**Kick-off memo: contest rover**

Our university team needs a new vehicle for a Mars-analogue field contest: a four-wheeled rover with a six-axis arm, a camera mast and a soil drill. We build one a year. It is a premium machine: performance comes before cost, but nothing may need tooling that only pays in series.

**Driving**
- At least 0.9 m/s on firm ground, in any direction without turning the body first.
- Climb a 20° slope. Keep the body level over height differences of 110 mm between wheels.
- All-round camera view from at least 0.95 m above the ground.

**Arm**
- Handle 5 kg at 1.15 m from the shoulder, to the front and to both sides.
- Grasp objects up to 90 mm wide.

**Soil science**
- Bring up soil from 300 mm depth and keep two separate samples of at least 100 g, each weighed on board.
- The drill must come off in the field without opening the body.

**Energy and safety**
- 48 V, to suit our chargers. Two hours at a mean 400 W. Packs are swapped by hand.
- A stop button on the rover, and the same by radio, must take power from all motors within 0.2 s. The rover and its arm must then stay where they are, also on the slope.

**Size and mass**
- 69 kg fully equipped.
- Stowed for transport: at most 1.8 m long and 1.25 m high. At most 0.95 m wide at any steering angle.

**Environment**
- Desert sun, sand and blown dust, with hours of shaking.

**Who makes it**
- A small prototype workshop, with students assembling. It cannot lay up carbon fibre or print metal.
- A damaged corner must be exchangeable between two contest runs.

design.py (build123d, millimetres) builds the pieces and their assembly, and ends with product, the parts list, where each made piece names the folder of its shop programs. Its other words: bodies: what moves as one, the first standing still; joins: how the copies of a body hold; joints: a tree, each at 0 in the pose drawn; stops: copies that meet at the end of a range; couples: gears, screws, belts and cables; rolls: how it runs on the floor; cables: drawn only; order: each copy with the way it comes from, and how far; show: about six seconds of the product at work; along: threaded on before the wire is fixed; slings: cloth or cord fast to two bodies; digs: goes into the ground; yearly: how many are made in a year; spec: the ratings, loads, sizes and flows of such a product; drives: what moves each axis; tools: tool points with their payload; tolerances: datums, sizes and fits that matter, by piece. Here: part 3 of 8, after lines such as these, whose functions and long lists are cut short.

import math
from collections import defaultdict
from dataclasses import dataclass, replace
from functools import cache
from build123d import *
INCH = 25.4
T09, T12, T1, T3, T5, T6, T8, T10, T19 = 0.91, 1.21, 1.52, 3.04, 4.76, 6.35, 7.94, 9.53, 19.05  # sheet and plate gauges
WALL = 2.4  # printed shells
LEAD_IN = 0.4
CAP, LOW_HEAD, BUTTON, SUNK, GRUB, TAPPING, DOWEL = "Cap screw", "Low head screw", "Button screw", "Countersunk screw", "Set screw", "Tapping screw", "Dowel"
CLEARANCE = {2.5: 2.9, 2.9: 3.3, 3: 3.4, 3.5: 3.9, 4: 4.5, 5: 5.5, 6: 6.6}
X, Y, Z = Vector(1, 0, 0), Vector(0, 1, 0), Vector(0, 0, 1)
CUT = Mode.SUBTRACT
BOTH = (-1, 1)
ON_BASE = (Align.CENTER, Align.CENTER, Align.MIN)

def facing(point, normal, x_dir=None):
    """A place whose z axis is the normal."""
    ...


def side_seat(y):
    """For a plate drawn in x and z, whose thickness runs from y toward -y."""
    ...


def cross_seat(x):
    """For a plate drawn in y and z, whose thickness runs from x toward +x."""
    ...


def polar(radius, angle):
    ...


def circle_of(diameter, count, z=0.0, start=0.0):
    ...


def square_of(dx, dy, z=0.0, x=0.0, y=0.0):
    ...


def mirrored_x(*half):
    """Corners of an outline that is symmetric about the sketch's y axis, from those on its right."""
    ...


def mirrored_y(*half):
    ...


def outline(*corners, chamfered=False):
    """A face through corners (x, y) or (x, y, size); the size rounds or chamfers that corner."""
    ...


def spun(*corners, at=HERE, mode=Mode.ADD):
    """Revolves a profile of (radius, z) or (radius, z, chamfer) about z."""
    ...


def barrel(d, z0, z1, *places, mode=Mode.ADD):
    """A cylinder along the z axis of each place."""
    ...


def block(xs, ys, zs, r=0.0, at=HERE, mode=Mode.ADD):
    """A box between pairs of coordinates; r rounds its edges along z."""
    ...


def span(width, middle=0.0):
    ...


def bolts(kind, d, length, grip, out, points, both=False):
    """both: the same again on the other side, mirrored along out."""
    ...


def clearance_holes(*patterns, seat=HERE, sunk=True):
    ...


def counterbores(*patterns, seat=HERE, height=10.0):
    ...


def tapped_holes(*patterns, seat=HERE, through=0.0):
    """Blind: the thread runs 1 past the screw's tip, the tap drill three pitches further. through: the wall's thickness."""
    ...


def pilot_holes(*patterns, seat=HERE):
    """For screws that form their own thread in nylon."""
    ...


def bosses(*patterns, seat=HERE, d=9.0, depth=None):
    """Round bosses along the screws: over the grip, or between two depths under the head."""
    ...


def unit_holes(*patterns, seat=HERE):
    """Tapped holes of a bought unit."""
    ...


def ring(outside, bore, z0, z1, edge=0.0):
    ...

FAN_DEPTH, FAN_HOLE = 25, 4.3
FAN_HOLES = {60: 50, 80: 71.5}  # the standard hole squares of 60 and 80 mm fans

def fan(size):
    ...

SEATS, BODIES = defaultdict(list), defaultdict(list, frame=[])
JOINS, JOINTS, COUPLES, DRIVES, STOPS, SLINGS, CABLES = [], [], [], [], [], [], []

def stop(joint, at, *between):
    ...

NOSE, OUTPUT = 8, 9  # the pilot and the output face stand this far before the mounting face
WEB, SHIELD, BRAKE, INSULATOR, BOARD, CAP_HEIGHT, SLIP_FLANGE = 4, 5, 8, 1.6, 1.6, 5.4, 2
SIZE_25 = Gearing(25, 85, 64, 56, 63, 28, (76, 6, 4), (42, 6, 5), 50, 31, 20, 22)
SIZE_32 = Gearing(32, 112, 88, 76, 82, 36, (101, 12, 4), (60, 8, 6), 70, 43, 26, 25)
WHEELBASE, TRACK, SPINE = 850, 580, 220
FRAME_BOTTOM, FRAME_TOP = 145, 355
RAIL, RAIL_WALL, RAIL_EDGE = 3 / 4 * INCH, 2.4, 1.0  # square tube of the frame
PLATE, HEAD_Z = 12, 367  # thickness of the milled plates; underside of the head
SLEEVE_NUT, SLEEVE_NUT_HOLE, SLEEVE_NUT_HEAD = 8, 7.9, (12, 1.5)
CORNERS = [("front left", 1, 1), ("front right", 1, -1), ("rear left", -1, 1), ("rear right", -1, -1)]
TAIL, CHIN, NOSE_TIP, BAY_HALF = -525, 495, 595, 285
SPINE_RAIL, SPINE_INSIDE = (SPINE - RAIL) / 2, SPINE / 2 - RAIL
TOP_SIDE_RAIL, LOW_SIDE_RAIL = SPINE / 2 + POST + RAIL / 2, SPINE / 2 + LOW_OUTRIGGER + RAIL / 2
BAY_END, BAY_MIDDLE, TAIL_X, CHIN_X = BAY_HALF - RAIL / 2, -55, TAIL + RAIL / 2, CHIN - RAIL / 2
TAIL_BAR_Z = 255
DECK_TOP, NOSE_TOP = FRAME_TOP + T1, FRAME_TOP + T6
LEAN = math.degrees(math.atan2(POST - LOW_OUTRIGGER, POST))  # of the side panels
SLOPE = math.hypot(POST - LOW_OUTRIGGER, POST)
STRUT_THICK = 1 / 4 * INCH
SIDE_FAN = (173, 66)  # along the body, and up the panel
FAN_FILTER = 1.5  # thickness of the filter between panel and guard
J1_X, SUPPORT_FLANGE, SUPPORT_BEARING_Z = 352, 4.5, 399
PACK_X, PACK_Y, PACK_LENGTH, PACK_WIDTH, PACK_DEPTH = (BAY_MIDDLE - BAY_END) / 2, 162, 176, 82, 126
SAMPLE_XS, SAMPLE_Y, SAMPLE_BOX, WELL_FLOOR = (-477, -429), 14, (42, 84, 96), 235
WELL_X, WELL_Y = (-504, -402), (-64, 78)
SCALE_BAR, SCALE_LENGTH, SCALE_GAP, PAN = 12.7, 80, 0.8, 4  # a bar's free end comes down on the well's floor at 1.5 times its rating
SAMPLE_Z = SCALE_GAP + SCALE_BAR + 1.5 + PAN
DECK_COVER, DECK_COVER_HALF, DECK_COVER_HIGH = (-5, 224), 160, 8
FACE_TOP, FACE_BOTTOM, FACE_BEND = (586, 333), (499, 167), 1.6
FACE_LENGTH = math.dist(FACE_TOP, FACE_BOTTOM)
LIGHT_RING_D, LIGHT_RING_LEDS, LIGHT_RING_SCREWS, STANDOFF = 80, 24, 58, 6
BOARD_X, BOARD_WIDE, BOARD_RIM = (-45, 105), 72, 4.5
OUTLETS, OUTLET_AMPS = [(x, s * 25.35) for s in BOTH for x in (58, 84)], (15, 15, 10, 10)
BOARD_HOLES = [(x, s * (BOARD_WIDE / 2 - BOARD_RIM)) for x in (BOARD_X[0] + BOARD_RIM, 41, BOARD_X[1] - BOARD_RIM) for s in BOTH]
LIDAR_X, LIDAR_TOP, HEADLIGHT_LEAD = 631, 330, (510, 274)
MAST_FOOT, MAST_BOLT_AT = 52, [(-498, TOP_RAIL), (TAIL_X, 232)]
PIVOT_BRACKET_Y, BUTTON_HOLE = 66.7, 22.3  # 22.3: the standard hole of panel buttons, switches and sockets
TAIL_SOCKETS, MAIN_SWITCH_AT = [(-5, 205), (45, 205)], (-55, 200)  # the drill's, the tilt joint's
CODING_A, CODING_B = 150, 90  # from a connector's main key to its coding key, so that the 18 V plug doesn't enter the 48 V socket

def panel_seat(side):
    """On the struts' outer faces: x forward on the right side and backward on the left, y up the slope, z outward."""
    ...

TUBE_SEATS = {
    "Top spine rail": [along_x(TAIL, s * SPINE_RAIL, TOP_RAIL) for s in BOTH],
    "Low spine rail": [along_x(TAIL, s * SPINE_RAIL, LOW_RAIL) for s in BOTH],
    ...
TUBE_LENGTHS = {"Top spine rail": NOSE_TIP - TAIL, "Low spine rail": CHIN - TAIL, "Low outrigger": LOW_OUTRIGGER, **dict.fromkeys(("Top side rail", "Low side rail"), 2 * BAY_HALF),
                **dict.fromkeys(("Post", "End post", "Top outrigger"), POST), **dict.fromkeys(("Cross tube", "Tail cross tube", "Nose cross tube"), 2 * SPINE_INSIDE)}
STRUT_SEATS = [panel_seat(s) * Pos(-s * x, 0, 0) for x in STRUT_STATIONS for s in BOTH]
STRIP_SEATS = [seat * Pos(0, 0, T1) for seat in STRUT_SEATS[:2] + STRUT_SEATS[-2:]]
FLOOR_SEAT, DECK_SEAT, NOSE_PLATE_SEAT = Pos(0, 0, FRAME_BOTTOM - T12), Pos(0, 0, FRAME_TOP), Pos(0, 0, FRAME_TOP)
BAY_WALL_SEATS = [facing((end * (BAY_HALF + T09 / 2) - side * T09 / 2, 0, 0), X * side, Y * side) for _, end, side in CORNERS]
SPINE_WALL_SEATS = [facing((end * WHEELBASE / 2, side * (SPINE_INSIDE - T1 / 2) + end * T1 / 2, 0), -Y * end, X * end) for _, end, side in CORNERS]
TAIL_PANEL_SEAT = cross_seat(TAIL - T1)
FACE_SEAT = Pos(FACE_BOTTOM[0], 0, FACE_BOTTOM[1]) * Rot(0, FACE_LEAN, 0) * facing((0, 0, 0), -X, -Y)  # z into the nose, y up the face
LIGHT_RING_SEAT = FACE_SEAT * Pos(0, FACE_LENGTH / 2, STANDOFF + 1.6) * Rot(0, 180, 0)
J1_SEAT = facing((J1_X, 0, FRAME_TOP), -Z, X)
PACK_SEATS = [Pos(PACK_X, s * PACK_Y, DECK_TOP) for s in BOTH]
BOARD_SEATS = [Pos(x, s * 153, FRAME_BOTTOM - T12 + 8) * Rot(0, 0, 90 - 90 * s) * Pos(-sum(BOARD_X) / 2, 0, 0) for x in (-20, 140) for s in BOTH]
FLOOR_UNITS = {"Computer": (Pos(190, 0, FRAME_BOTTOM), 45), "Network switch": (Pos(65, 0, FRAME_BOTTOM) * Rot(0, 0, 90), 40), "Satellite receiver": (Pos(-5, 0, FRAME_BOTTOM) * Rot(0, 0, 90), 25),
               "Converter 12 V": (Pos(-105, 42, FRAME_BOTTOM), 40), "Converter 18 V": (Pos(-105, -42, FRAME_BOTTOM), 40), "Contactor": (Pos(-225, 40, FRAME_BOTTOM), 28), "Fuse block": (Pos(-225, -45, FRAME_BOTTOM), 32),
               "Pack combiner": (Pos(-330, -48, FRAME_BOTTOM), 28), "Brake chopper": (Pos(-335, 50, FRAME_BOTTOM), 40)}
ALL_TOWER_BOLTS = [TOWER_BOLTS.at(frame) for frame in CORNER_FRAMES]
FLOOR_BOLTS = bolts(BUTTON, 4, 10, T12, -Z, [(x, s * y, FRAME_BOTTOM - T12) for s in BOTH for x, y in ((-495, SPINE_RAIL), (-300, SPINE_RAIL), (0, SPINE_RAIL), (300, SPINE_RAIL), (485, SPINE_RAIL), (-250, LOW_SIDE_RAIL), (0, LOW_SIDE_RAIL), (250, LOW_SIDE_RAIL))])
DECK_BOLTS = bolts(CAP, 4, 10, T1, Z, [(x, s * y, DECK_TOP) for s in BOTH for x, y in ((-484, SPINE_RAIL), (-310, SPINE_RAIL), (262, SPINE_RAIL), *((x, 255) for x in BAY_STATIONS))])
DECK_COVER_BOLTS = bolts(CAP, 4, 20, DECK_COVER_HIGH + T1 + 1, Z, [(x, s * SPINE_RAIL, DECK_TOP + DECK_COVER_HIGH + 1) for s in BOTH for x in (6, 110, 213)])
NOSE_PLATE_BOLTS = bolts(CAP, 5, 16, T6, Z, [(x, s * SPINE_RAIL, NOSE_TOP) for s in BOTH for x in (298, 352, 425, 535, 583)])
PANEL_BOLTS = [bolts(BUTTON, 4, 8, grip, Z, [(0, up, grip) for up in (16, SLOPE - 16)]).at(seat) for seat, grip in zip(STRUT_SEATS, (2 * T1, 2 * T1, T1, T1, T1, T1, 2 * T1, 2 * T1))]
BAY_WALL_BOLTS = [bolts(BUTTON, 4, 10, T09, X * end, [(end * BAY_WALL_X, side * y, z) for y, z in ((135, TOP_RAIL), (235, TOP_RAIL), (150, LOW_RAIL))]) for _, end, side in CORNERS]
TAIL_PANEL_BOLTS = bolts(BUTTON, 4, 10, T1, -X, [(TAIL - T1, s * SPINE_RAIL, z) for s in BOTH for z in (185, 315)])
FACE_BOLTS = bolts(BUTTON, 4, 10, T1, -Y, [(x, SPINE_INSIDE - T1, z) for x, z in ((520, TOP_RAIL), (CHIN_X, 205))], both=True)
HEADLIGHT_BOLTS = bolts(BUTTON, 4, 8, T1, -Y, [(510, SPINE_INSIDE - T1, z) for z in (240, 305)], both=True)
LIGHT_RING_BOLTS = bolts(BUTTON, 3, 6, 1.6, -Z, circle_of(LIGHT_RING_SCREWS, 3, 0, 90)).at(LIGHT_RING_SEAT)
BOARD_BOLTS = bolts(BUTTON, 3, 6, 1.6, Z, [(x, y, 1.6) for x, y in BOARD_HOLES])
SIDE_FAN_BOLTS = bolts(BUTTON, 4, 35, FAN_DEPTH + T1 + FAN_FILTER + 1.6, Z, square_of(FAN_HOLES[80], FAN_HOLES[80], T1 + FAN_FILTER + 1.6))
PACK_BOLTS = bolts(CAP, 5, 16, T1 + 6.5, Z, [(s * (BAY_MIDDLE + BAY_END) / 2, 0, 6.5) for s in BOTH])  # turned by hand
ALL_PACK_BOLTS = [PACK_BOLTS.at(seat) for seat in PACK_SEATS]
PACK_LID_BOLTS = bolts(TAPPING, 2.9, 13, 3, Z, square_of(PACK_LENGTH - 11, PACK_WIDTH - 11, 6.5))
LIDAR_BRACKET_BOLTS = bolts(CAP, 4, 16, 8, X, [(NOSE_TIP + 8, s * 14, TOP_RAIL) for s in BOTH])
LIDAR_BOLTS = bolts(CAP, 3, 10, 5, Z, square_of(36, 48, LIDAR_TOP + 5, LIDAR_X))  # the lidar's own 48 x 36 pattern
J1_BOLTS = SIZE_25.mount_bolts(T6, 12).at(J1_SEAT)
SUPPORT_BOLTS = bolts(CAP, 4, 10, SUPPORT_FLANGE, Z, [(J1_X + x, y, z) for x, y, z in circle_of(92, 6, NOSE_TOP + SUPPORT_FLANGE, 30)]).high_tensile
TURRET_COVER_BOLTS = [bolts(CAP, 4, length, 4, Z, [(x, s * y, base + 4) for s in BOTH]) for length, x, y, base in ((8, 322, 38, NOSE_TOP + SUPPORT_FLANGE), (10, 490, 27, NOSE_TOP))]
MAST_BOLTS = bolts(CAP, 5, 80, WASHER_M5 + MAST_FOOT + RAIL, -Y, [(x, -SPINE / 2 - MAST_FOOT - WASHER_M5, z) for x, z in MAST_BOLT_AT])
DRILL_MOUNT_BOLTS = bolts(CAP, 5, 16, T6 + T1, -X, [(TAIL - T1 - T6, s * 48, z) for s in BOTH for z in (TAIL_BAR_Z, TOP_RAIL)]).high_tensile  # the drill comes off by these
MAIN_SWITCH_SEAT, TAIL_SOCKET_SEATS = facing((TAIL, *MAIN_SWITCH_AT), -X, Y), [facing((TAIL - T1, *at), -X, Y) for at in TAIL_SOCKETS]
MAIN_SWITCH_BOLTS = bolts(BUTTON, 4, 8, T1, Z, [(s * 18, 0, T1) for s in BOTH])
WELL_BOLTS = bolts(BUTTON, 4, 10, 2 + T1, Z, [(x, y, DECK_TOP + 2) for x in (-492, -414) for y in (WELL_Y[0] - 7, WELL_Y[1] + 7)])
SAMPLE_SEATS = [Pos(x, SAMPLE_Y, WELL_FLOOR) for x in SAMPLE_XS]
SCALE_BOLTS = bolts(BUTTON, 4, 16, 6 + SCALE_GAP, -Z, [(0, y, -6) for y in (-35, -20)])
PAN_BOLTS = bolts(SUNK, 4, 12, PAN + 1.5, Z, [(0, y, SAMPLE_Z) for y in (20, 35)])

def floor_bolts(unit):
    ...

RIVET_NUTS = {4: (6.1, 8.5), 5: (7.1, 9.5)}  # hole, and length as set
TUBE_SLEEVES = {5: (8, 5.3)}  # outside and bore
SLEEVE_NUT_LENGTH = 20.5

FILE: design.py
@cache
def make_sleeve_nut():
    """Knurled; pressed through spine wall and rail from inside, it keeps the tower's screw from crushing the tube."""
    head, high = SLEEVE_NUT_HEAD
    with BuildPart() as part:
        spun((2.5, -SLEEVE_NUT_LENGTH), (SLEEVE_NUT / 2 - 0.01, -SLEEVE_NUT_LENGTH, LEAD_IN), (SLEEVE_NUT / 2 - 0.01, 0), (head / 2, 0), (head / 2, high, 0.3), (2.5, high))
    return part.part


def rivet_nut_holes(*patterns, seat):
    for b in patterns:
        r = RIVET_NUTS[b.d][0] / 2
        mouths = [place * Pos(0, 0, -b.grip) for place in b.seen_from(seat)]
        barrel(2 * r, -RAIL_WALL - 0.5, 0.5, *mouths, mode=CUT)
        with Locations(*mouths):
            Cone(r, r + 0.5, 0.5, align=(Align.CENTER, Align.CENTER, Align.MAX), mode=CUT)


def fit_inserts(bench, body, tubes, riveted=(), sleeved=()):
    """Rivet nuts give the thin walls a full thread; sleeves keep through screws from crushing them. tubes: copy, seat and length of each."""
    def host(place):
        inside = [(copy, (seat.inverse() * place).position, length) for copy, seat, length in tubes]
        return min((math.hypot(p.Y, p.Z), copy) for copy, p, length in inside if 0 < p.X < length)[1]

    for b in riveted:
        for place in (place * Pos(0, 0, -b.grip) for place in b.places):
            bench.put(f"Rivet nut M{b.d}", body, place, Plane(place).z_dir, 15, stake=host(place * Pos(0, 0, -RAIL / 2)))
    for b, depth in sleeved:
        for place in (place * Pos(0, 0, -depth) for place in b.places):
            bench.put(f"Tube sleeve M{b.d}", body, place, Plane(place).z_dir, 25, glue=host(place))


def box_tube(size, length):
    """Along x from 0."""
    block(span(size), span(size), (0, length), r=RAIL_EDGE, at=cross_seat(0))
    block(span(size - 2 * RAIL_WALL), span(size - 2 * RAIL_WALL), (0, length), at=cross_seat(0), mode=CUT)


def frame_tube(name, riveted=(), sleeved=(), nutted=()):
    """Each copy carries the holes of all its seats, so that left and right are one piece."""
    with BuildPart() as part:
        box_tube(RAIL, TUBE_LENGTHS[name])
        for seat in TUBE_SEATS[name]:
            rivet_nut_holes(*riveted, seat=seat)
            for b in sleeved:
                barrel(TUBE_SLEEVES[b.d][0] + 0.1, -b.grip, 0, *b.seen_from(seat), mode=CUT)
            for b in nutted:
                barrel(SLEEVE_NUT_HOLE, -b.grip - RAIL, -b.grip, *b.seen_from(seat), mode=CUT)
    return part.part


@cache
def make_top_spine_rail():
    return frame_tube("Top spine rail", [DECK_BOLTS, DECK_COVER_BOLTS, NOSE_PLATE_BOLTS, FACE_BOLTS], [MAST_BOLTS], ALL_TOWER_BOLTS)


@cache
def make_low_spine_rail():
    return frame_tube("Low spine rail", [FLOOR_BOLTS], nutted=ALL_TOWER_BOLTS)


@cache
def make_top_side_rail():
    return frame_tube("Top side rail")


@cache
def make_low_side_rail():
    return frame_tube("Low side rail", [FLOOR_BOLTS])


@cache
def make_post():
    return frame_tube("Post")


@cache
def make_end_post():
    return frame_tube("End post", [TAIL_PANEL_BOLTS, FACE_BOLTS], [MAST_BOLTS])


@cache
def make_cross_tube():
    return frame_tube("Cross tube")


@cache
def make_tail_cross_tube():
    return frame_tube("Tail cross tube", [DRILL_MOUNT_BOLTS])


@cache
def make_nose_cross_tube():
    return frame_tube("Nose cross tube", [LIDAR_BRACKET_BOLTS])


@cache
def make_top_outrigger():
    return frame_tube("Top outrigger", [DECK_BOLTS, *BAY_WALL_BOLTS, *ALL_PACK_BOLTS])


@cache
def make_low_outrigger():
    return frame_tube("Low outrigger", BAY_WALL_BOLTS)


@cache
def make_panel_strut():
    slant = STRUT_THICK * math.tan(math.radians(LEAN))
    with BuildPart() as part:
        extrude(cross_seat(-RAIL / 2) * outline((0, 0), (SLOPE, 0), (SLOPE - slant, -STRUT_THICK), (-slant, -STRUT_THICK)), RAIL)
        tapped_holes(PANEL_BOLTS[0], seat=STRUT_SEATS[0], through=STRUT_THICK)
    return part.part


STANDOFF_HOLE = 4.2


@cache
def make_floor():
    spine, bay = SPINE / 2 - 1, LOW_SIDE_RAIL + RAIL / 2 - 1
    with BuildPart() as part:
        extrude(outline(*mirrored_y((TAIL, spine, 3), (-BAY_HALF, spine, 3), (-BAY_HALF, bay, 3), (BAY_HALF, bay, 3), (BAY_HALF, spine, 3), (CHIN, spine, 3))), T12)
        clearance_holes(FLOOR_BOLTS, *(floor_bolts(name).at(seat) for name, (seat, _) in FLOOR_UNITS.items()), seat=FLOOR_SEAT)
        barrel(STANDOFF_HOLE, -10, 0, *(p for seat in BOARD_SEATS for p in BOARD_BOLTS.at(seat).seen_from(FLOOR_SEAT)), mode=CUT)
    return part.part


GROMMET_HOLE = 28
DECK_GROMMETS = {"rear left": (-320, 70), "rear right": (-320, -70), "front left": (243, 70), "front right": (243, -70), "mast": (-115, -70)}


@cache
def make_grommet():
    r = GROMMET_HOLE / 2
    with BuildPart() as part:
        spun((r - 2.5, -2, 0.5), (r + 0.8, -2, 1), (r + 0.8, 0), (r, 0), (r, T1), (r + 0.8, T1), (r + 0.8, T1 + 2, 1), (r - 2.5, T1 + 2, 0.5))
    return part.part


@cache
def make_deck():
    spine, bay = SPINE / 2 - 1, TOP_SIDE_RAIL - RAIL / 2 + 2
    with BuildPart() as part:
        with BuildSketch():
            add(outline(*mirrored_y((TAIL, spine, 3), (-BAY_HALF, spine, 3), (-BAY_HALF, bay, 3), (BAY_HALF, bay, 3))))
            with Locations([(PACK_X, s * PACK_Y) for s in BOTH]):
                RectangleRounded(PACK_LENGTH + 1, PACK_WIDTH + 1, 4, mode=CUT)
                with Locations((PACK_LENGTH / 2, 0)):
                    RectangleRounded(24, PLUG[0] + 9, 2, mode=CUT)
            add(outline(*((x, y, 6) for x, y in zip((WELL_X[0], WELL_X[1], WELL_X[1], WELL_X[0]), (WELL_Y[0], WELL_Y[0], WELL_Y[1], WELL_Y[1])))), mode=CUT)
            for y, wide in ((0, 2 * SPINE_INSIDE - 6), (-132, 38), (132, 38)):  # the electronics are reached under the cover
                with Locations((sum(DECK_COVER) / 2, y)):
                    RectangleRounded(DECK_COVER[1] - DECK_COVER[0] - 18, wide, 6, mode=CUT)
            with Locations(*DECK_GROMMETS.values()):
                Circle(GROMMET_HOLE / 2, mode=CUT)
        extrude(amount=T1)
        clearance_holes(DECK_BOLTS, DECK_COVER_BOLTS, WELL_BOLTS, *ALL_PACK_BOLTS, seat=DECK_SEAT)
    return part.part


@cache
def make_deck_cover():
    top = DECK_TOP + DECK_COVER_HIGH
    with BuildPart() as part:
        block(DECK_COVER, span(2 * DECK_COVER_HALF), (DECK_TOP, top), r=8)
        chamfer(part.edges().group_by(Axis.Z)[-1], 1)
        block((DECK_COVER[0] + WALL, DECK_COVER[1] - WALL), span(2 * (DECK_COVER_HALF - WALL)), (DECK_TOP, top - 2), r=6, mode=CUT)
        for y in (-SPINE_RAIL, -33, 33, SPINE_RAIL):
            block(DECK_COVER, span(2, y), (DECK_TOP, top - 1))
        for x in (58, 162):
            block(span(2, x), span(2 * DECK_COVER_HALF - 2), (DECK_TOP + 1, top - 1))
        for s in BOTH:  # seams between the middle panel and the wings
            block(DECK_COVER, span(1.2, s * (SPINE_RAIL + 12)), (top - 0.6, top), mode=CUT)
        for more, mode in ((0.6, CUT), (-0.6, Mode.ADD)):  # and round the front hatch
            block((130 - more, 205 + more), span(2 * (55 + more)), (top - 0.6, top), r=5 + more, mode=mode)
        bosses(DECK_COVER_BOLTS, d=11, depth=(0, DECK_COVER_HIGH + 1))
        clearance_holes(DECK_COVER_BOLTS)
    return part.part


@cache
def make_nose_plate():
    with BuildPart() as part:
        with BuildSketch():
            add(outline(*mirrored_y((BAY_HALF + 0.5, SPINE / 2 - 0.5, 2), (NOSE_TIP, SPINE / 2 - 0.5, 3))))
            with Locations((J1_X, 0)):
                Circle(SIZE_25.nose / 2 + 0.15, mode=CUT)
            for x, long, wide in ((461, 42, 86), (518, 38, 52)):  # under the turret cover
                with Locations((x, 0)):
                    RectangleRounded(long, wide, 12, mode=CUT)
        extrude(amount=T6)
        clearance_holes(NOSE_PLATE_BOLTS, J1_BOLTS, seat=NOSE_PLATE_SEAT)
        tapped_holes(TURRET_COVER_BOLTS[1], SUPPORT_BOLTS, seat=NOSE_PLATE_SEAT, through=T6)
    return part.part


def side_panel(side):
    with BuildPart() as part:
        with BuildSketch():
            add(outline(*mirrored_x((BAY_HALF - 1, 1.5, 2), (BAY_HALF - 1, SLOPE - 1.5, 2))))
            with Locations((-side * SIDE_FAN[0], SIDE_FAN[1])):
                Circle(38, mode=CUT)
        extrude(amount=T1)
        clearance_holes(*PANEL_BOLTS, SIDE_FAN_BOLTS.at(side_fan_seat(side)), seat=panel_seat(side))
    return part.part


def side_fan_seat(side):
    return panel_seat(side) * Pos(-side * SIDE_FAN[0], SIDE_FAN[1], 0)


@cache
def make_right_side_panel():
    return side_panel(-1)


@cache
def make_left_side_panel():
    return side_panel(1)


@cache
def make_panel_strip():
    with BuildPart() as part:
        block(span(17), (1.5, SLOPE - 1.5), (0, T1), r=2)
        clearance_holes(PANEL_BOLTS[0], seat=STRIP_SEATS[0])
    return part.part


@cache
def make_side_fan():
    return fan(80)


@cache
def make_fan_filter():
    """Its mesh lies on the panel's side of the frame."""
    with BuildPart() as part:
        block(span(80), span(80), (0, FAN_FILTER), r=4)
        barrel(72, 0.5, FAN_FILTER, mode=CUT)
        barrel(CLEARANCE[4], 0, FAN_FILTER, *square_of(FAN_HOLES[80], FAN_HOLES[80]), mode=CUT)
    return part.part


@cache
def make_fan_guard():
    with BuildPart() as part:
        for turn in (45, 135):
            block(span(96), span(1.6), (0, 1.6), at=Rot(0, 0, turn))
        barrel(8.5, 0, 1.6, *square_of(FAN_HOLES[80], FAN_HOLES[80]))
        barrel(CLEARANCE[4], 0, 1.6, *square_of(FAN_HOLES[80], FAN_HOLES[80]), mode=CUT)
        with Locations((0, 0, 2)):
            for radius in range(9, 38, 7):
                Torus(radius, 0.8)
    return part.part


@cache
def make_bay_wall():
    low, top = FRAME_BOTTOM + 1, FRAME_TOP - 1
    low_y, top_y = LOW_SIDE_RAIL - RAIL / 2 - 1, TOP_SIDE_RAIL - RAIL / 2 - 1
    with BuildPart() as part:
        with BuildSketch():
            add(outline((SPINE / 2 + 1, low), (low_y, low), (low_y, low + RAIL), (low_y + 15, low + RAIL), (top_y + 14, top - RAIL), (top_y, top - RAIL), (top_y, top), (SPINE / 2 + 1, top),
                        (SPINE / 2 + 1, top - RAIL), (SPINE_INSIDE + 1, top - RAIL), (SPINE_INSIDE + 1, low + RAIL), (SPINE / 2 + 1, low + RAIL)))
        extrude(amount=T09)
        clearance_holes(BAY_WALL_BOLTS[0], seat=BAY_WALL_SEATS[0])
    return part.part


WALL_GROMMET = (-85, 310)  # from the tower's middle, and above the floor

def spine_wall(corner, far, *notch):
    """From the bay wall to the end post; x runs from the tower's middle toward the rover's end."""
    near, low, top = BAY_HALF + 3 - WHEELBASE / 2, FRAME_BOTTOM + 1, FRAME_TOP - 1
    with BuildPart() as part:
        with BuildSketch():
            add(outline((near, low), (far, low), *notch, (near, top)))
            with Locations(WALL_GROMMET):
                Circle(GROMMET_HOLE / 2, mode=CUT)
        extrude(amount=T1)
        barrel(SLEEVE_NUT + 0.5, -T6 - RAIL - T1, 0, *ALL_TOWER_BOLTS[corner].seen_from(SPINE_WALL_SEATS[corner]), mode=CUT)
    return part.part


@cache
def make_spine_wall():
    far, top, half = CHIN - RAIL - WHEELBASE / 2 - 0.5, FRAME_TOP - 1, RAIL / 2 + 1  # the notch passes a cross tube
    return spine_wall(0, far, (far, top), (half, top), (half, top - RAIL, 1), (-half, top - RAIL, 1), (-half, top))


@cache
def make_rear_spine_wall():
    far, top, notch = -TAIL - RAIL - WHEELBASE / 2 - 0.5, FRAME_TOP - 1, -MAST_BOLT_AT[0][0] - WHEELBASE / 2 - 8  # the notch, behind the rail, passes the mast's nut
    return spine_wall(2, far, (far, top - RAIL + 3), (notch, top - RAIL + 3, 2), (notch, top))


@cache
def make_tail_panel():
    with BuildPart() as part:
        with BuildSketch():
            add(outline(*mirrored_x((SPINE / 2 - 1, FRAME_BOTTOM, 2), (SPINE / 2 - 1, FRAME_TOP, 2))))
            with Locations(*TAIL_SOCKETS, MAIN_SWITCH_AT):
                Circle(BUTTON_HOLE / 2, mode=CUT)
        extrude(amount=T1)
        clearance_holes(TAIL_PANEL_BOLTS, DRILL_MOUNT_BOLTS, MAIN_SWITCH_BOLTS.at(MAIN_SWITCH_SEAT), seat=TAIL_PANEL_SEAT)
    return part.part


@cache
def make_main_switch():
    with BuildPart() as part:
        block(span(48), span(36), (-30, 0), r=6)
        barrel(22, 0, 10)
        barrel(10, 0, 10, mode=CUT)
        barrel(6, -42, -30, (-11, 0), (11, 0))
        unit_holes(MAIN_SWITCH_BOLTS)
    return part.part


@cache
def make_main_switch_key():
    with BuildPart() as part:
        barrel(10, 0, 14)
        block(span(6), span(38), (12, 28), r=2.5)
    return part.part


def coding_keys(coding, play=0.0, mode=Mode.ADD):
    for angle in (0, coding):
        block(span(3 + play, 9.5), span(3 + play), (2.5, 6.5 + play), at=Rot(0, 0, angle), mode=mode)


def tail_socket(coding):
    with BuildPart() as part:
        spun((0, -20), (9, -20), (9, -10), (11, -10), (11, 0), (14, 0), (14, 2.5, 0.5), (0, 2.5))
        coding_keys(coding)
    return part.part


def tail_plug(coding):
    """Angled: its cable leaves along y."""
    with BuildPart() as part:
        spun((0, 2.5), (13.5, 2.5, 1), (13.5, 14, 1), (10, 14), (10, 34, 3), (0, 34))
        barrel(15, 0, 22, facing((0, 0, 24), Y))
        coding_keys(coding, 0.2, CUT)
    return part.part


@cache
def make_tail_socket():
    return tail_socket(CODING_A)


@cache
def make_tail_plug():
    return tail_plug(CODING_A)


@cache
def make_tail_socket_b():
    return tail_socket(CODING_B)


@cache
def make_tail_plug_b():
    return tail_plug(CODING_B)


FACE_HALF = SPINE_INSIDE - T1 - FACE_BEND  # where its bends begin
FACE_CHEEK = [FACE_BOTTOM, FACE_TOP, (548, 334), (548, FRAME_TOP - 1), (CHIN - RAIL + 1, FRAME_TOP - 1), (CHIN - RAIL + 1, 183)]


def face_cheek():
    """A cheek's flat part: up the face, and depth behind it."""
    corners = [(FACE_SEAT.inverse() * Pos(x, 0, z)).position for x, z in FACE_CHEEK]
    return [(p.Y, max(p.Z, T1 + FACE_BEND)) for p in corners]


def face_holes():
    """Middle (across, up) and diameter of the holes in the face."""
    return [((x, y + FACE_LENGTH / 2), d) for circle, count, d in ((LIGHT_RING_D, LIGHT_RING_LEDS, 5), (LIGHT_RING_SCREWS, 3, STANDOFF_HOLE)) for x, y, _ in circle_of(circle, count, 0, 90)] + [((0, FACE_LENGTH - 12), 10)]


@cache
def make_nose_face():
    outer = T1 + FACE_BEND
    with BuildPart() as part:
        with BuildSketch(Plane.XZ):
            add(outline(*mirrored_x((SPINE_INSIDE, 0, outer), (SPINE_INSIDE, outer), (SPINE_INSIDE - T1, outer), (SPINE_INSIDE - T1, T1, FACE_BEND))))
        extrude(amount=-FACE_LENGTH)
        for x in (-SPINE_INSIDE, SPINE_INSIDE - T1):
            extrude(cross_seat(x) * outline(*face_cheek()), T1)
        for middle, d in face_holes():
            barrel(d, 0, T1, middle, mode=CUT)
        clearance_holes(FACE_BOLTS, HEADLIGHT_BOLTS, seat=FACE_SEAT)
        barrel(8, -SPINE, SPINE, FACE_SEAT.inverse() * facing((HEADLIGHT_LEAD[0], 0, HEADLIGHT_LEAD[1]), Y), mode=CUT)
    return part.part


@cache
def make_short_standoff():
    return ring(STANDOFF_HOLE, 3, 0, STANDOFF)


@cache
def make_standoff():
    return ring(STANDOFF_HOLE, 3, 0, 8)


LIGHT_BOARD_D = 96


@cache
def make_light_ring_board():
    with BuildPart() as part:
        barrel(LIGHT_BOARD_D, 0, 1.6)
        barrel(3.2, 0, 1.6, *circle_of(LIGHT_RING_SCREWS, 3, 0, 90), mode=CUT)
    return part.part


# One each for the right wheels, the left wheels, the science kit and the arm
@cache
def make_distribution_board():
    with BuildPart() as part:
        block(BOARD_X, span(BOARD_WIDE), (0, 1.6), r=3)
        barrel(3.2, 0, 1.6, *BOARD_HOLES, mode=CUT)
        barrel(3, 0, 1.6, *((x + s * 8.02, y + math.copysign(3.175, y)) for x, y in OUTLETS for s in BOTH), mode=CUT)  # the pegs of the Mega-Fit headers
    return part.part


HEADLIGHT_Z, HEADLIGHT_LENGTH = 245, 160


def headlight_seat(side):
    return facing((CHIN + 1, side * SPINE_INSIDE, HEADLIGHT_Z), Y * side, X)


@cache
def make_headlight():
    """x forward, y along the bar, z outward. It takes its screws either way up."""
    with BuildPart() as part:
        with BuildSketch(Plane.XZ.offset(-HEADLIGHT_LENGTH / 2)):
            add(outline((0, 0), (42, 0, 3), (42, 36, 3), (14, 36, 6), (0, 24, 3)))
        extrude(amount=HEADLIGHT_LENGTH)
        block((38, 43), span(HEADLIGHT_LENGTH - 10), (8, 30), mode=CUT)
        unit_holes(HEADLIGHT_HOLES)
    return part.part


HEADLIGHT_HOLES = bolts(BUTTON, 4, 8, T1, -Z, [(510 - CHIN - 1, s * (z - HEADLIGHT_Z), -T1) for s in BOTH for z in (240, 305)])


@cache
def make_headlight_lens():
    with BuildPart() as part:
        block((38, 41), span(HEADLIGHT_LENGTH - 10), (8, 30))
        for y in range(-60, 61, 24):
            spun((0, 0), (9, 0), (9, 2, 1.5), (0, 2), at=facing((41, y, 19), X))
    return part.part


@cache
def make_lidar_bracket():
    with BuildPart() as part:
        extrude(side_seat(33) * outline((NOSE_TIP, LIDAR_TOP), (LIDAR_X + 33, LIDAR_TOP), (LIDAR_X + 33, LIDAR_TOP + 5), (NOSE_TIP + 8, FRAME_TOP), (NOSE_TIP, FRAME_TOP)), 66)
        counterbores(LIDAR_BRACKET_BOLTS, LIDAR_BOLTS, height=70)
        clearance_holes(LIDAR_BRACKET_BOLTS, LIDAR_BOLTS)
    return part.part


@cache
def make_lidar():
    with BuildPart() as part:
        block(span(65), span(65), (-34, 0), r=4)
        with Locations([(x, s * 31, -20) for x in range(-24, 25, 8) for s in BOTH]):
            Box(4, 6, 28, mode=CUT)
        barrel(52, -39, -34)
        unit_holes(LIDAR_BOLTS, seat=Pos(LIDAR_X, 0, LIDAR_TOP))
    return part.part


@cache
def make_lidar_window():
    with BuildPart() as part, Locations((0, 0, -39)):
        Sphere(21, arc_size2=0, align=None)
    return part.part


# The turret cover's plan at each height: z, radius round the base joint, and middle and radius of its nose.
TURRET_COVER = [(NOSE_TOP, 66, 505, 48), (385, 65.5, 503, 46), (402, 65, 499, 42), (412, 63, 493, 36)]


def teardrop(z, rear, nose_x, nose):
    lean = 90 - math.degrees(math.asin((rear - nose) / (nose_x - J1_X)))
    a, b = Vector(J1_X, 0, z), Vector(nose_x, 0, z)
    p, q = [[middle + Vector(polar(r, s * lean)) for s in BOTH] for middle, r in ((a, rear), (b, nose))]
    return Face(Wire([Edge.make_three_point_arc(p[1], a - X * rear, p[0]), Edge.make_line(p[0], q[0]), Edge.make_three_point_arc(q[0], b + X * nose, q[1]), Edge.make_line(q[1], p[1])]))


@cache
def make_turret_cover():
    top = TURRET_COVER[-1][0]
    with BuildPart() as part:
        loft([teardrop(*row) for row in TURRET_COVER])
        loft([teardrop(z - (WALL if z == top else z == NOSE_TOP), rear - WALL, x, nose - WALL - 0.8) for z, rear, x, nose in TURRET_COVER], mode=CUT)
        for screws in TURRET_COVER_BOLTS:
            bosses(screws, d=12.5, depth=(screws.places[0].position.Z + 1 - top, screws.grip))
        counterbores(*TURRET_COVER_BOLTS, height=60)
        clearance_holes(*TURRET_COVER_BOLTS)
        barrel(SIZE_25.output + 3, 400, top + 1, (J1_X, 0), mode=CUT)
    return part.part


PLUG, PLUG_SEAT = (22, 11), facing((PACK_LENGTH / 2, 0, -32), X, Y)


@cache
def make_pack_socket():
    with BuildPart() as part:
        block(span(PLUG[0]), span(PLUG[1]), (-8, 0))
        block(span(PLUG[0] + 5), span(PLUG[1] + 5), (0, 1.5), r=2)
    return part.part


@cache
def make_pack_plug():
    with BuildPart() as part:
        block(span(PLUG[0]), (-14, PLUG[1] / 2), (1.5, 10.5), r=2)
    return part.part


@cache
def make_pack_case():
    with BuildPart() as part:
        block(span(PACK_LENGTH), span(PACK_WIDTH), (-PACK_DEPTH, 0), r=4)
        block(span(BAY_MIDDLE + BAY_END + 18), span(PACK_WIDTH + 10), (0, 3.5), r=8)
        block(span(PACK_LENGTH - 2 * WALL), span(PACK_WIDTH - 2 * WALL), (WALL - PACK_DEPTH, 3.5), r=2, mode=CUT)
        bosses(PACK_LID_BOLTS, d=8, depth=(3, 18))
        pilot_holes(PACK_LID_BOLTS)
        clearance_holes(PACK_BOLTS)
        block(span(PLUG[0] + 0.2), span(PLUG[1] + 0.2), (-5, 1), at=PLUG_SEAT, mode=CUT)
    return part.part


@cache
def make_pack_lid():
    """The handle bridges a recess, which leaves 32 under it for the fingers."""
    floor = 12 - 32
    with BuildPart() as part:
        block(span(BAY_MIDDLE + BAY_END + 18), span(PACK_WIDTH + 10), (3.5, 6.5), r=8)
        block(span(104), span(72), (floor - 2, 3.5), r=12)
        block(span(100), span(68), (floor, 6.5), r=10, mode=CUT)
        extrude(side_seat(7) * outline(*mirrored_x((50, 12, 3), (50, 6), (62, 6), (57, 18, 4))), 14)
        clearance_holes(PACK_BOLTS, PACK_LID_BOLTS)
    return part.part


def hand_screw_shank():
    spun((0, -PACK_BOLTS.length), (2.5, -PACK_BOLTS.length, 0.6), (2.5, 0), (0, 0))


@cache
def make_pack_thumb_screw():
    with BuildPart() as part:
        hand_screw_shank()
        spun((0, 0), (10, 0, 0.5), (10, 4, 0.5), (0, 4))
    return part.part


@cache
def make_pack_knob():
    with BuildPart() as part:
        hand_screw_shank()
        barrel(14, 0, 8)
        extrude(side_seat(5) * outline((-18, 1), (18, 1), (14, 10, 2), (-16, 14, 2)), 10)
    return part.part


CELL_D, CELL_LENGTH, CELL_PITCH = 21, 70, 21.6


@cache
def make_cell_block():
    with BuildPart() as part:
        cells = [facing(((i - 3) * CELL_PITCH, -CELL_LENGTH / 2, (j + 0.55) * CELL_PITCH), Y) for j in range(4) for i in range(7) if j < 3 or 0 < i < 6]
        barrel(CELL_D, 0, CELL_LENGTH, *cells)
        for s in BOTH:
            block(span(7.1 * CELL_PITCH), span(8, s * (CELL_LENGTH / 2 - 2)), (0, 4.1 * CELL_PITCH))
    return part.part


@cache
def make_battery_manager():
    with BuildPart() as part:
        block(span(120), span(72), (0, 1.6), r=2)
        block((-50, 20), span(50), (1.6, 9))
        block((35, 58), span(16), (1.6, 10))
    return part.part


def floor_unit(name, length, width, height, fins=0):
    with BuildPart() as part:
        block(span(length), span(width), (0, height), r=4)
        if fins:
            with GridLocations(1, width / (fins + 1), 1, fins), Locations((0, 0, height - 8)):
                Box(length, width / (fins + 1) / 2, 8, align=ON_BASE, mode=CUT)
        unit_holes(floor_bolts(name))
    return part.part


@cache
def make_computer():
    return floor_unit("Computer", 110, 110, 70, 9)


@cache
def make_network_switch():
    return floor_unit("Network switch", 120, 70, 26)


@cache
def make_satellite_receiver():
    return floor_unit("Satellite receiver", 70, 46, 18)


@cache
def make_converter_12():
    return floor_unit("Converter 12 V", 100, 70, 32, 7)


@cache
def make_converter_18():
    return floor_unit("Converter 18 V", 120, 74, 42, 7)


@cache
def make_contactor():
    with BuildPart() as part:
        block(span(68), span(24), (0, 9), r=6)
        barrel(42, 0, 50)
        barrel(8, 50, 58, (-10, 0), (10, 0))
        unit_holes(floor_bolts("Contactor"))
    return part.part


@cache
def make_fuse_block():
    return floor_unit("Fuse block", 80, 50, 28)


@cache
def make_pack_combiner():
    return floor_unit("Pack combiner", 70, 50, 22, 5)


@cache
def make_brake_chopper():
    return floor_unit("Brake chopper", 100, 60, 30, 6)


@cache
def make_sample_well():
    def tub(inset, low, high, r, mode=Mode.ADD):
        block((WELL_X[0] + inset, WELL_X[1] - inset), (WELL_Y[0] + inset, WELL_Y[1] - inset), (low, high), r=r, mode=mode)

    with BuildPart() as part:
        tub(0.4, WELL_FLOOR - 2, DECK_TOP, 6)
        block((WELL_X[0] - 5, WELL_X[1] + 5), (WELL_Y[0] - 12, WELL_Y[1] + 12), (DECK_TOP, DECK_TOP + 2), r=6)
        tub(2, WELL_FLOOR, DECK_TOP + 2, 4.5, CUT)
        for seat in SAMPLE_SEATS:
            block(span(16, seat.position.X), (WELL_Y[0] + 1, WELL_Y[1] - 1), (WELL_FLOOR - 6, WELL_FLOOR - 1))
            clearance_holes(SCALE_BOLTS.at(seat))
            barrel(4, -1, 4, facing((seat.position.X, WELL_Y[0], WELL_FLOOR + SCALE_GAP + SCALE_BAR / 2), Y), mode=CUT)
        clearance_holes(WELL_BOLTS)
    return part.part


@cache
def make_sample_scale():
    with BuildPart() as part:
        block(span(SCALE_BAR), span(SCALE_LENGTH), (SCALE_GAP, SCALE_GAP + SCALE_BAR))
        barrel(9, -9, 9, *(facing((0, s * 4, SCALE_GAP + SCALE_BAR / 2), X) for s in BOTH), mode=CUT)
        unit_holes(SCALE_BOLTS, PAN_BOLTS)
    return part.part


@cache
def make_washer_m4():
    return ring(9, 4.3, 0, SCALE_GAP)


@cache
def make_sample_pan():
    wide, long, _ = SAMPLE_BOX
    with BuildPart() as part:
        block(span(wide + 4), span(long + 4), (SAMPLE_Z - PAN, SAMPLE_Z + 22), r=7)
        block(span(wide + 0.8), span(long + 0.8), (SAMPLE_Z, SAMPLE_Z + 22), r=5.4, mode=CUT)
        block(span(SCALE_BAR), (14, SCALE_LENGTH / 2), (SCALE_GAP + SCALE_BAR, SAMPLE_Z - PAN))
        clearance_holes(PAN_BOLTS)
    return part.part


@cache
def make_sample_box():
    wide, long, high = SAMPLE_BOX
    with BuildPart() as part:
        block(span(wide), span(long), (SAMPLE_Z, SAMPLE_Z + high), r=5)
        block(span(wide - 3.2), span(long - 3.2), (SAMPLE_Z + 1.6, SAMPLE_Z + high), r=3.4, mode=CUT)
        for s in BOTH:  # ledges for the fingers
            block(span(28), span(4, s * (long / 2 + 1.5)), (SAMPLE_Z + high - 9, SAMPLE_Z + high - 6))
        for s in BOTH:
            block(span(1.2, s * (wide / 2 - 1.6)), span(20.6), (SAMPLE_Z + high - 7.2, SAMPLE_Z + high - 4.8), mode=CUT)
    return part.part


SAMPLE_LID_SEAT = Pos(0, 0, SAMPLE_Z + SAMPLE_BOX[2])


# A hopper, wider than the chute, ends on a counterweighted flap: half a gram of soil tips it open, and it swings shut again
HOPPER_MOUTH, HOPPER_THROAT, HOPPER_Z, HOPPER_WALL = (38, 46), 28, (-8, 13), 1.6
FLAP_HINGE, FLAP_HUB, FLAP_PIN, FLAP_WEIGHT = (19, HOPPER_Z[0] - 3), 20, (2, 28), (4, 24)
WEIGHT_ARM, WEIGHT_DROP, WEIGHT_HOLDER = 11, 35, 7  # the counterweight hangs this many degrees below the hinge
WEIGHT_AT = tuple(a + b for a, b in zip(FLAP_HINGE, polar(WEIGHT_ARM, -WEIGHT_DROP)))
FLAP_OPEN = WEIGHT_DROP + math.degrees(math.asin((-FLAP_HINGE[1] - WEIGHT_HOLDER / 2) / WEIGHT_ARM))


def hopper(more):
    sizes = (HOPPER_THROAT, HOPPER_THROAT), HOPPER_MOUTH
    return [Pos(0, 0, z) * outline(*((i * (wide / 2 + more), j * (long / 2 + more), 3 + more) for i, j in ((-1, -1), (1, -1), (1, 1), (-1, 1)))) for z, (wide, long) in zip(HOPPER_Z, sizes)]


@cache
def make_sample_lid():
    """It snaps into the box by two ribs on its skirt."""
    (wide, long, _), (y, z) = SAMPLE_BOX, FLAP_HINGE
    with BuildPart() as part:
        block(span(wide - 3.6), span(long - 3.6), (-8, 0), r=3.2)
        block(span(wide - 6), span(long - 6), (-8, 0), r=2, mode=CUT)
        block(span(wide), span(long + 6), (0, 2), r=5)
        for s in BOTH:
            extrude(side_seat(10) * outline((s * (wide / 2 - 1.9), -7.2), (s * (wide / 2 - 1.2), -5.8), (s * (wide / 2 - 1.9), -4.8)), 20)
            extrude(cross_seat(s * (FLAP_HUB / 2 + 2.2) - 1.8) * outline((y - 3, 0), (y - 3, z - 3, 2.9), (y + 3, z - 3, 2.9), (y + 3, 0)), 3.6)
        loft(hopper(HOPPER_WALL))
        loft(hopper(0), mode=CUT)
        barrel(FLAP_PIN[0] + 0.2, *span(FLAP_PIN[1] + 2), facing((0, *FLAP_HINGE), X), mode=CUT)
    return part.part


@cache
def make_sample_flap():
    half, hinge, weight = HOPPER_THROAT / 2 + HOPPER_WALL, facing((0, *FLAP_HINGE), X), facing((0, *WEIGHT_AT), X)
    with BuildPart() as part:
        block(span(2 * half), span(2 * half), (HOPPER_Z[0] - 1, HOPPER_Z[0]), r=3)
        block(span(FLAP_HUB), (half - 1, FLAP_HINGE[0]), (HOPPER_Z[0] - 2, HOPPER_Z[0]))
        barrel(5.6, *span(FLAP_HUB), hinge)
        barrel(WEIGHT_HOLDER, *span(FLAP_HUB), weight)
        block(span(FLAP_HUB), (0, WEIGHT_ARM), span(2), at=Pos(0, *FLAP_HINGE) * Rot(-WEIGHT_DROP, 0, 0))
        barrel(FLAP_PIN[0] + 0.4, *span(FLAP_HUB), hinge, mode=CUT)
        barrel(FLAP_WEIGHT[0] + 0.2, *span(FLAP_HUB), weight, mode=CUT)
    return part.part


def weld_frame(rover):
    """TIG welded on a flat table, from the bottom up. Each tube is welded to those that it butts on; beads under the sheets are dressed flush."""
    b = rover.side_bench("frame")

    def lay(name, indices, **joins):
        return [b.put(name, "frame", TUBE_SEATS[name][k], weld=[pick(k) for pick in joins.values()]) for k in indices]

    low = lay("Low spine rail", (0, 1))
    lay("Cross tube", (0, 1), right=lambda k: low[0], left=lambda k: low[1])
    low_arms = lay("Low outrigger", range(4), rail=lambda k: low[k % 2])
    low_side = lay("Low side rail", (0, 1), rear=lambda k: low_arms[k], front=lambda k: low_arms[k + 2])
    posts = lay("Post", range(4), rail=lambda k: low[k % 2]) + lay("End post", range(4), rail=lambda k: low[k % 2])
    lay("Tail cross tube", (0,), right=lambda k: posts[4], left=lambda k: posts[5])
    top = [b.put("Top spine rail", "frame", seat, weld=posts[k::2]) for k, seat in enumerate(TUBE_SEATS["Top spine rail"])]
    for name, indices in (("Cross tube", (2, 3, 4)), ("Tail cross tube", (1,)), ("Nose cross tube", (0,))):
        lay(name, indices, right=lambda k: top[0], left=lambda k: top[1])
    top_arms = lay("Top outrigger", range(6), rail=lambda k: top[k % 2])
    top_side = [b.put("Top side rail", "frame", seat, weld=top_arms[k::2]) for k, seat in enumerate(TUBE_SEATS["Top side rail"])]
    for k, seat in enumerate(STRUT_SEATS):
        b.put("Panel strut", "frame", seat, Y * BOTH[k % 2], weld=[low_side[k % 2], top_side[k % 2]])
    tubes = [(f"{name}-{k + 1}", seat, length) for name, length in TUBE_LENGTHS.items() for k, seat in enumerate(SEATS[name])]
    fit_inserts(b, "frame", tubes, [FLOOR_BOLTS, DECK_BOLTS, DECK_COVER_BOLTS, NOSE_PLATE_BOLTS, *BAY_WALL_BOLTS, TAIL_PANEL_BOLTS, DRILL_MOUNT_BOLTS, FACE_BOLTS, LIDAR_BRACKET_BOLTS, *ALL_PACK_BOLTS],
                [(MAST_BOLTS, MAST_BOLTS.grip - RAIL / 2)])
    rover.steps += b.steps


def fit_grommet(rover, sheet, seat, way):
    rover.put("Grommet", "frame", seat, way, 30, snap=sheet)


def fit_walls(rover):
    for (_, end, side), bay, spine, screws, tower in zip(CORNERS, BAY_WALL_SEATS, SPINE_WALL_SEATS, BAY_WALL_BOLTS, ALL_TOWER_BOLTS):
        rover.put("Bay wall", "frame", bay, X * end * 0.3 + Y * side, 260)
        rover.screw("frame", screws)
        fit_grommet(rover, rover.put("Spine wall" if end > 0 else "Rear spine wall", "frame", spine, -Y * side, 40), spine * Pos(*WALL_GROMMET), Y * side)
        for seat in tower.beyond(RAIL + T1):
            rover.put("Sleeve nut", "frame", seat, -Y * side, 30, press=f"{'Top' if seat.position.Z > TAIL_BAR_Z else 'Low'} spine rail-{BOTH.index(side) + 1}")


def fit_nose(rover):
    b = rover.side_bench("nose")
    face = b.put("Nose face", "frame", FACE_SEAT)
    inward = Plane(FACE_SEAT).z_dir
    b.put_all("Standoff M3x6", "frame", [FACE_SEAT * Pos(x, y + FACE_LENGTH / 2, 0) for x, y, _ in circle_of(LIGHT_RING_SCREWS, 3, 0, 90)], -inward, 20, press=face)
    b.put("Light ring board", "frame", LIGHT_RING_SEAT, inward)
    b.screw("frame", LIGHT_RING_BOLTS)
    rover.take(b, X - Z * 0.75, 250)
    rover.screw("frame", FACE_BOLTS)
    for side in BOTH:
        JOINS.append([*rover.put_unit([(name, "frame", headlight_seat(side)) for name in ("Headlight", "Headlight lens")], Y * side, 60), "glue"])
    rover.screw("frame", HEADLIGHT_BOLTS)


def fit_lidar(rover):
    b = rover.side_bench("lidar")
    b.put("Lidar bracket", "frame")
    b.put_unit([(name, "frame", Pos(LIDAR_X, 0, LIDAR_TOP)) for name in ("Lidar", "Lidar window")], -Z)
    b.screw("frame", LIDAR_BOLTS)
    rover.take(b, X)
    rover.screw("frame", LIDAR_BRACKET_BOLTS)


def fit_floor(rover):
    b = rover.side_bench("floor")
    floor = b.put("Floor", "frame", FLOOR_SEAT)
    for seat in BOARD_SEATS:
        b.put_all("Standoff M3x8", "frame", [seat * Pos(x, y, -8) for x, y in BOARD_HOLES], -Z, 20, press=floor)
        b.put("Distribution board", "frame", seat)
        b.screw("frame", BOARD_BOLTS.at(seat))
    for name, (seat, _) in FLOOR_UNITS.items():
        b.put(name, "frame", seat)
        b.screw("frame", floor_bolts(name).at(seat))
    rover.take(b, -Z, 250)
    rover.screw("frame", FLOOR_BOLTS)


def fit_tail_panel(rover):
    b = rover.side_bench("tail")
    b.put("Tail panel", "frame", TAIL_PANEL_SEAT)
    b.put("Main switch", "frame", MAIN_SWITCH_SEAT, X, 40)
    b.screw("frame", MAIN_SWITCH_BOLTS.at(MAIN_SWITCH_SEAT))
    b.put("Main switch key", "frame", MAIN_SWITCH_SEAT, -X, 20)
    for seat, (socket, plug) in zip(TAIL_SOCKET_SEATS, (("Tail socket", "Tail plug"), ("Tail socket B", "Tail plug B"))):
        b.put_unit([(socket, "frame", seat), (plug, "frame", seat)], -X, 40)
        b.put("Button nut", "frame", seat * Pos(0, 0, -T1 - 4), X, 40)
    rover.take(b, -X, 60)
    rover.screw("frame", TAIL_PANEL_BOLTS)


def fit_deck(rover):
    b = rover.side_bench("deck")
    deck = b.put("Deck", "frame", DECK_SEAT)
    b.put("Sample well", "frame")
    b.bolt("frame", WELL_BOLTS)
    for seat in SAMPLE_SEATS:
        b.put_all("Washer M4", "frame", [seat * Pos(0, place.position.Y, 0) for place in SCALE_BOLTS.places])
        b.put("Sample scale", "frame", seat)
        b.screw("frame", SCALE_BOLTS.at(seat))
        b.put("Sample pan", "frame", seat)
        b.screw("frame", PAN_BOLTS.at(seat))
    rover.take(b, Z, 150)
    rover.screw("frame", DECK_BOLTS)
    for at in DECK_GROMMETS.values():
        fit_grommet(rover, deck, DECK_SEAT * Pos(*at), Z)
    for name, seat in zip(("rear sample", "front sample"), SAMPLE_SEATS):
        b = rover.side_bench(name, seat)
        lid = b.put("Sample lid", name, SAMPLE_LID_SEAT)
        tipping, door = f"{name} flap", b.side_bench("flap", SAMPLE_LID_SEAT)
        flap = door.put("Sample flap", tipping)
        door.put("Flap weight", tipping, facing((-FLAP_WEIGHT[1] / 2, *WEIGHT_AT), X), X, 30, glue=flap)
        b.take(door, -Z, 30)
        b.put("Dowel 2x28", name, SAMPLE_LID_SEAT * facing((-FLAP_PIN[1] / 2, *FLAP_HINGE), X), X, 40, glue=lid)
        b.put("Sample box", name, way=-Z, snap=lid)
        rover.take(b, Z, 130)
        b.joint(name, "slide", "frame", name, (0, 0, SAMPLE_Z), Z, (0, 130), comes_out=True, holds_by="hand", after={"drill tilt": DRILL_TILT})
        door.joint(tipping, "hinge", name, tipping, (0, *FLAP_HINGE), X, (0, FLAP_OPEN), holds_by="load")
        for at in (0, FLAP_OPEN):
            stop(tipping, at, flap, lid)
        stop(name, 0, f"Sample box-{len(SEATS['Sample box'])}", f"Sample pan-{len(SEATS['Sample box'])}")


def close_body(rover):
    for side, seat, panel in zip(BOTH, PACK_SEATS, ("Right side panel", "Left side panel")):
        b = rover.side_bench(f"pack {side}", seat)
        case = b.put("Pack case", "frame")
        cells = b.put("Cell block", "frame", Pos(0, 0, WALL - PACK_DEPTH), glue=case)
        b.put("Battery manager", "frame", Pos(0, 0, WALL - PACK_DEPTH + 4.1 * CELL_PITCH), glue=cells)
        socket, _ = b.put_unit([("Pack socket", "frame", PLUG_SEAT), ("Pack plug", "frame", PLUG_SEAT)], X, 30)
        JOINS.append([socket, case, "glue"])
        b.put("Pack lid", "frame")
        b.screw("frame", PACK_LID_BOLTS)
        rover.take(b)
        for name, place in zip(("Pack thumb screw", "Pack knob"), PACK_BOLTS.places):
            rover.put(name, "frame", seat * Pos(place.position), Z, 20)
        b = rover.side_bench(panel)
        outward = Plane(panel_seat(side)).z_dir
        b.put(panel, "frame", panel_seat(side))
        blowing = Pos(0, 0, -FAN_DEPTH) if side > 0 else Rot(180, 0, 0)  # in on the left, out on the right
        b.put("Side fan", "frame", side_fan_seat(side) * blowing, -outward)
        b.put("Fan filter", "frame", side_fan_seat(side) * Pos(0, 0, T1), outward)
        b.put("Fan guard", "frame", side_fan_seat(side) * Pos(0, 0, T1 + FAN_FILTER), outward)
        b.bolt("frame", SIDE_FAN_BOLTS.at(side_fan_seat(side)))
        rover.take(b, Y * side)
    for side, seat in zip(BOTH * 2, STRIP_SEATS):
        rover.put("Panel strip", "frame", seat, Y * side, 60)
    rover.screw("frame", *PANEL_BOLTS)
    rover.put("Deck cover", "frame", travel=30)
    rover.screw("frame", DECK_COVER_BOLTS)


# ---------------------------------------------------------------- arm: each link has x along it from its joint, and y across

SHOULDER_Z, UPPER_ARM, FOREARM, FOREARM_SEAM, WRIST = 490, 476, 470, 265, 169
UPPER_ARM_RISE, FOREARM_DROP, WRIST_DROP, HAND_ROLL = 146.5, 8, 50, 5
TURRET_FRAME = Pos(J1_X, 0, 0)
UPPER_FRAME = Pos(J1_X, 0, SHOULDER_Z) * Rot(0, -UPPER_ARM_RISE, 0)
FORE_FRAME = Pos((UPPER_FRAME * Pos(UPPER_ARM, 0, 0)).position) * Rot(0, FOREARM_DROP, 0)
WRIST_FRAME = Pos((FORE_FRAME * Pos(FOREARM, 0, 0)).position) * Rot(0, WRIST_DROP, 0)
NARROW, WIDE = 40, 40 + OUTPUT  # inner half widths: the forearm, and the links that straddle it
UPPER_DEEP, FORE_DEEP = 52, 40  # half depths of the side plates
CHEEK_Y, CHEEK_X = WIDE + T5, 105
TURRET_Z, TURRET_HALF, UPRIGHT, SHOULDER_HUB = 414, (58, 66), 10, 5
TURRET_BORE = 26

# J2 drives the upper arm's right side and J3 loads its left; a tube between the cheeks carries the moment across
TORQUE_TUBE, TORQUE_TUBE_WALL, SPIGOT_LENGTH, SPRING_PIN = 7 / 4 * INCH, 2.0, 28, (6, 45)
TORQUE_PIN_Y, SPRING_PIN_HOLE = WIDE - T8 - SPIGOT_LENGTH / 2, SPRING_PIN[0] + 0.1  # H12
STRUT_WIDE = 7

J2_SEAT = facing((0, OUTPUT - CHEEK_Y, SHOULDER_Z), Y, X)  # in the turret's frame
UPRIGHT_Y = OUTPUT - CHEEK_Y + SIZE_32.body + WEB
UPRIGHT_SEAT = Pos(0, 0, SHOULDER_Z) * side_seat(UPRIGHT_Y + UPRIGHT)
OUTER_SEATS = [facing((0, s * TURRET_HALF[1], SHOULDER_Z), Y * s, X * -s) for s in BOTH]
TURRET_SEAT, SUPPORT_SEAT = Pos(0, 0, TURRET_Z), Pos(J1_X, 0, NOSE_TOP)
COLUMN_BOLTS = SIZE_25.output_bolts(TURRET_Z + PLATE - FRAME_TOP - OUTPUT - 4, 65).at(TURRET_FRAME.inverse() * J1_SEAT).high_tensile
UPRIGHT_BOLTS = bolts(SUNK, 5, 25, PLATE, -Z, [(s * x, UPRIGHT_Y + UPRIGHT / 2, TURRET_Z) for s in BOTH for x in (36, 50)])
OUTER_BOLTS = bolts(BUTTON, 5, 16, T5, Y, [(x, TURRET_HALF[1] + T5, TURRET_Z + PLATE / 2) for x in (-28.5, -9.5, 9.5, 28.5)], both=True)
SHIELD_BOLTS = bolts(BUTTON, 3, 8, 3.5, Y, [(0, TURRET_HALF[1] + T5 + 3.5, SHOULDER_Z - 29)], both=True)

# upper arm
J2_ON_ARM = facing((0, OUTPUT - CHEEK_Y, 0), Y, X)
SHOULDER_BOLTS = SIZE_32.output_bolts(T5 + SHOULDER_HUB, 20, SUNK).at(J2_ON_ARM).high_tensile
IDLE_SHOULDER_BOLTS = bolts(SUNK, 6, 14, T5 + SHOULDER_HUB, Y, [(x, CHEEK_Y + T5 + SHOULDER_HUB, z) for x, z, _ in circle_of(SIZE_32.flange[0], 8, 0, 22.5)])
SHOULDER_DOWEL = SIZE_32.output_dowels(T5 - 0.3, count=1).at(J2_ON_ARM)
WASHER = 1.6
CHEEK_BOLTS = bolts(BUTTON, 6, 20, WASHER + 2 * T5, Y, [(CHEEK_X + x, CHEEK_Y + T5 + WASHER, z) for x, z, _ in circle_of(64, 6)], both=True).high_tensile
CHEEK_DOWELS = {s: bolts(DOWEL, 4, 16, 2 * T5 - 0.3, Y * s, [(CHEEK_X + x, s * (CHEEK_Y + T5 - 0.3), z) for x, z, _ in circle_of(64, 2, 0, -s * 12.3)]) for s in BOTH}  # under the washers
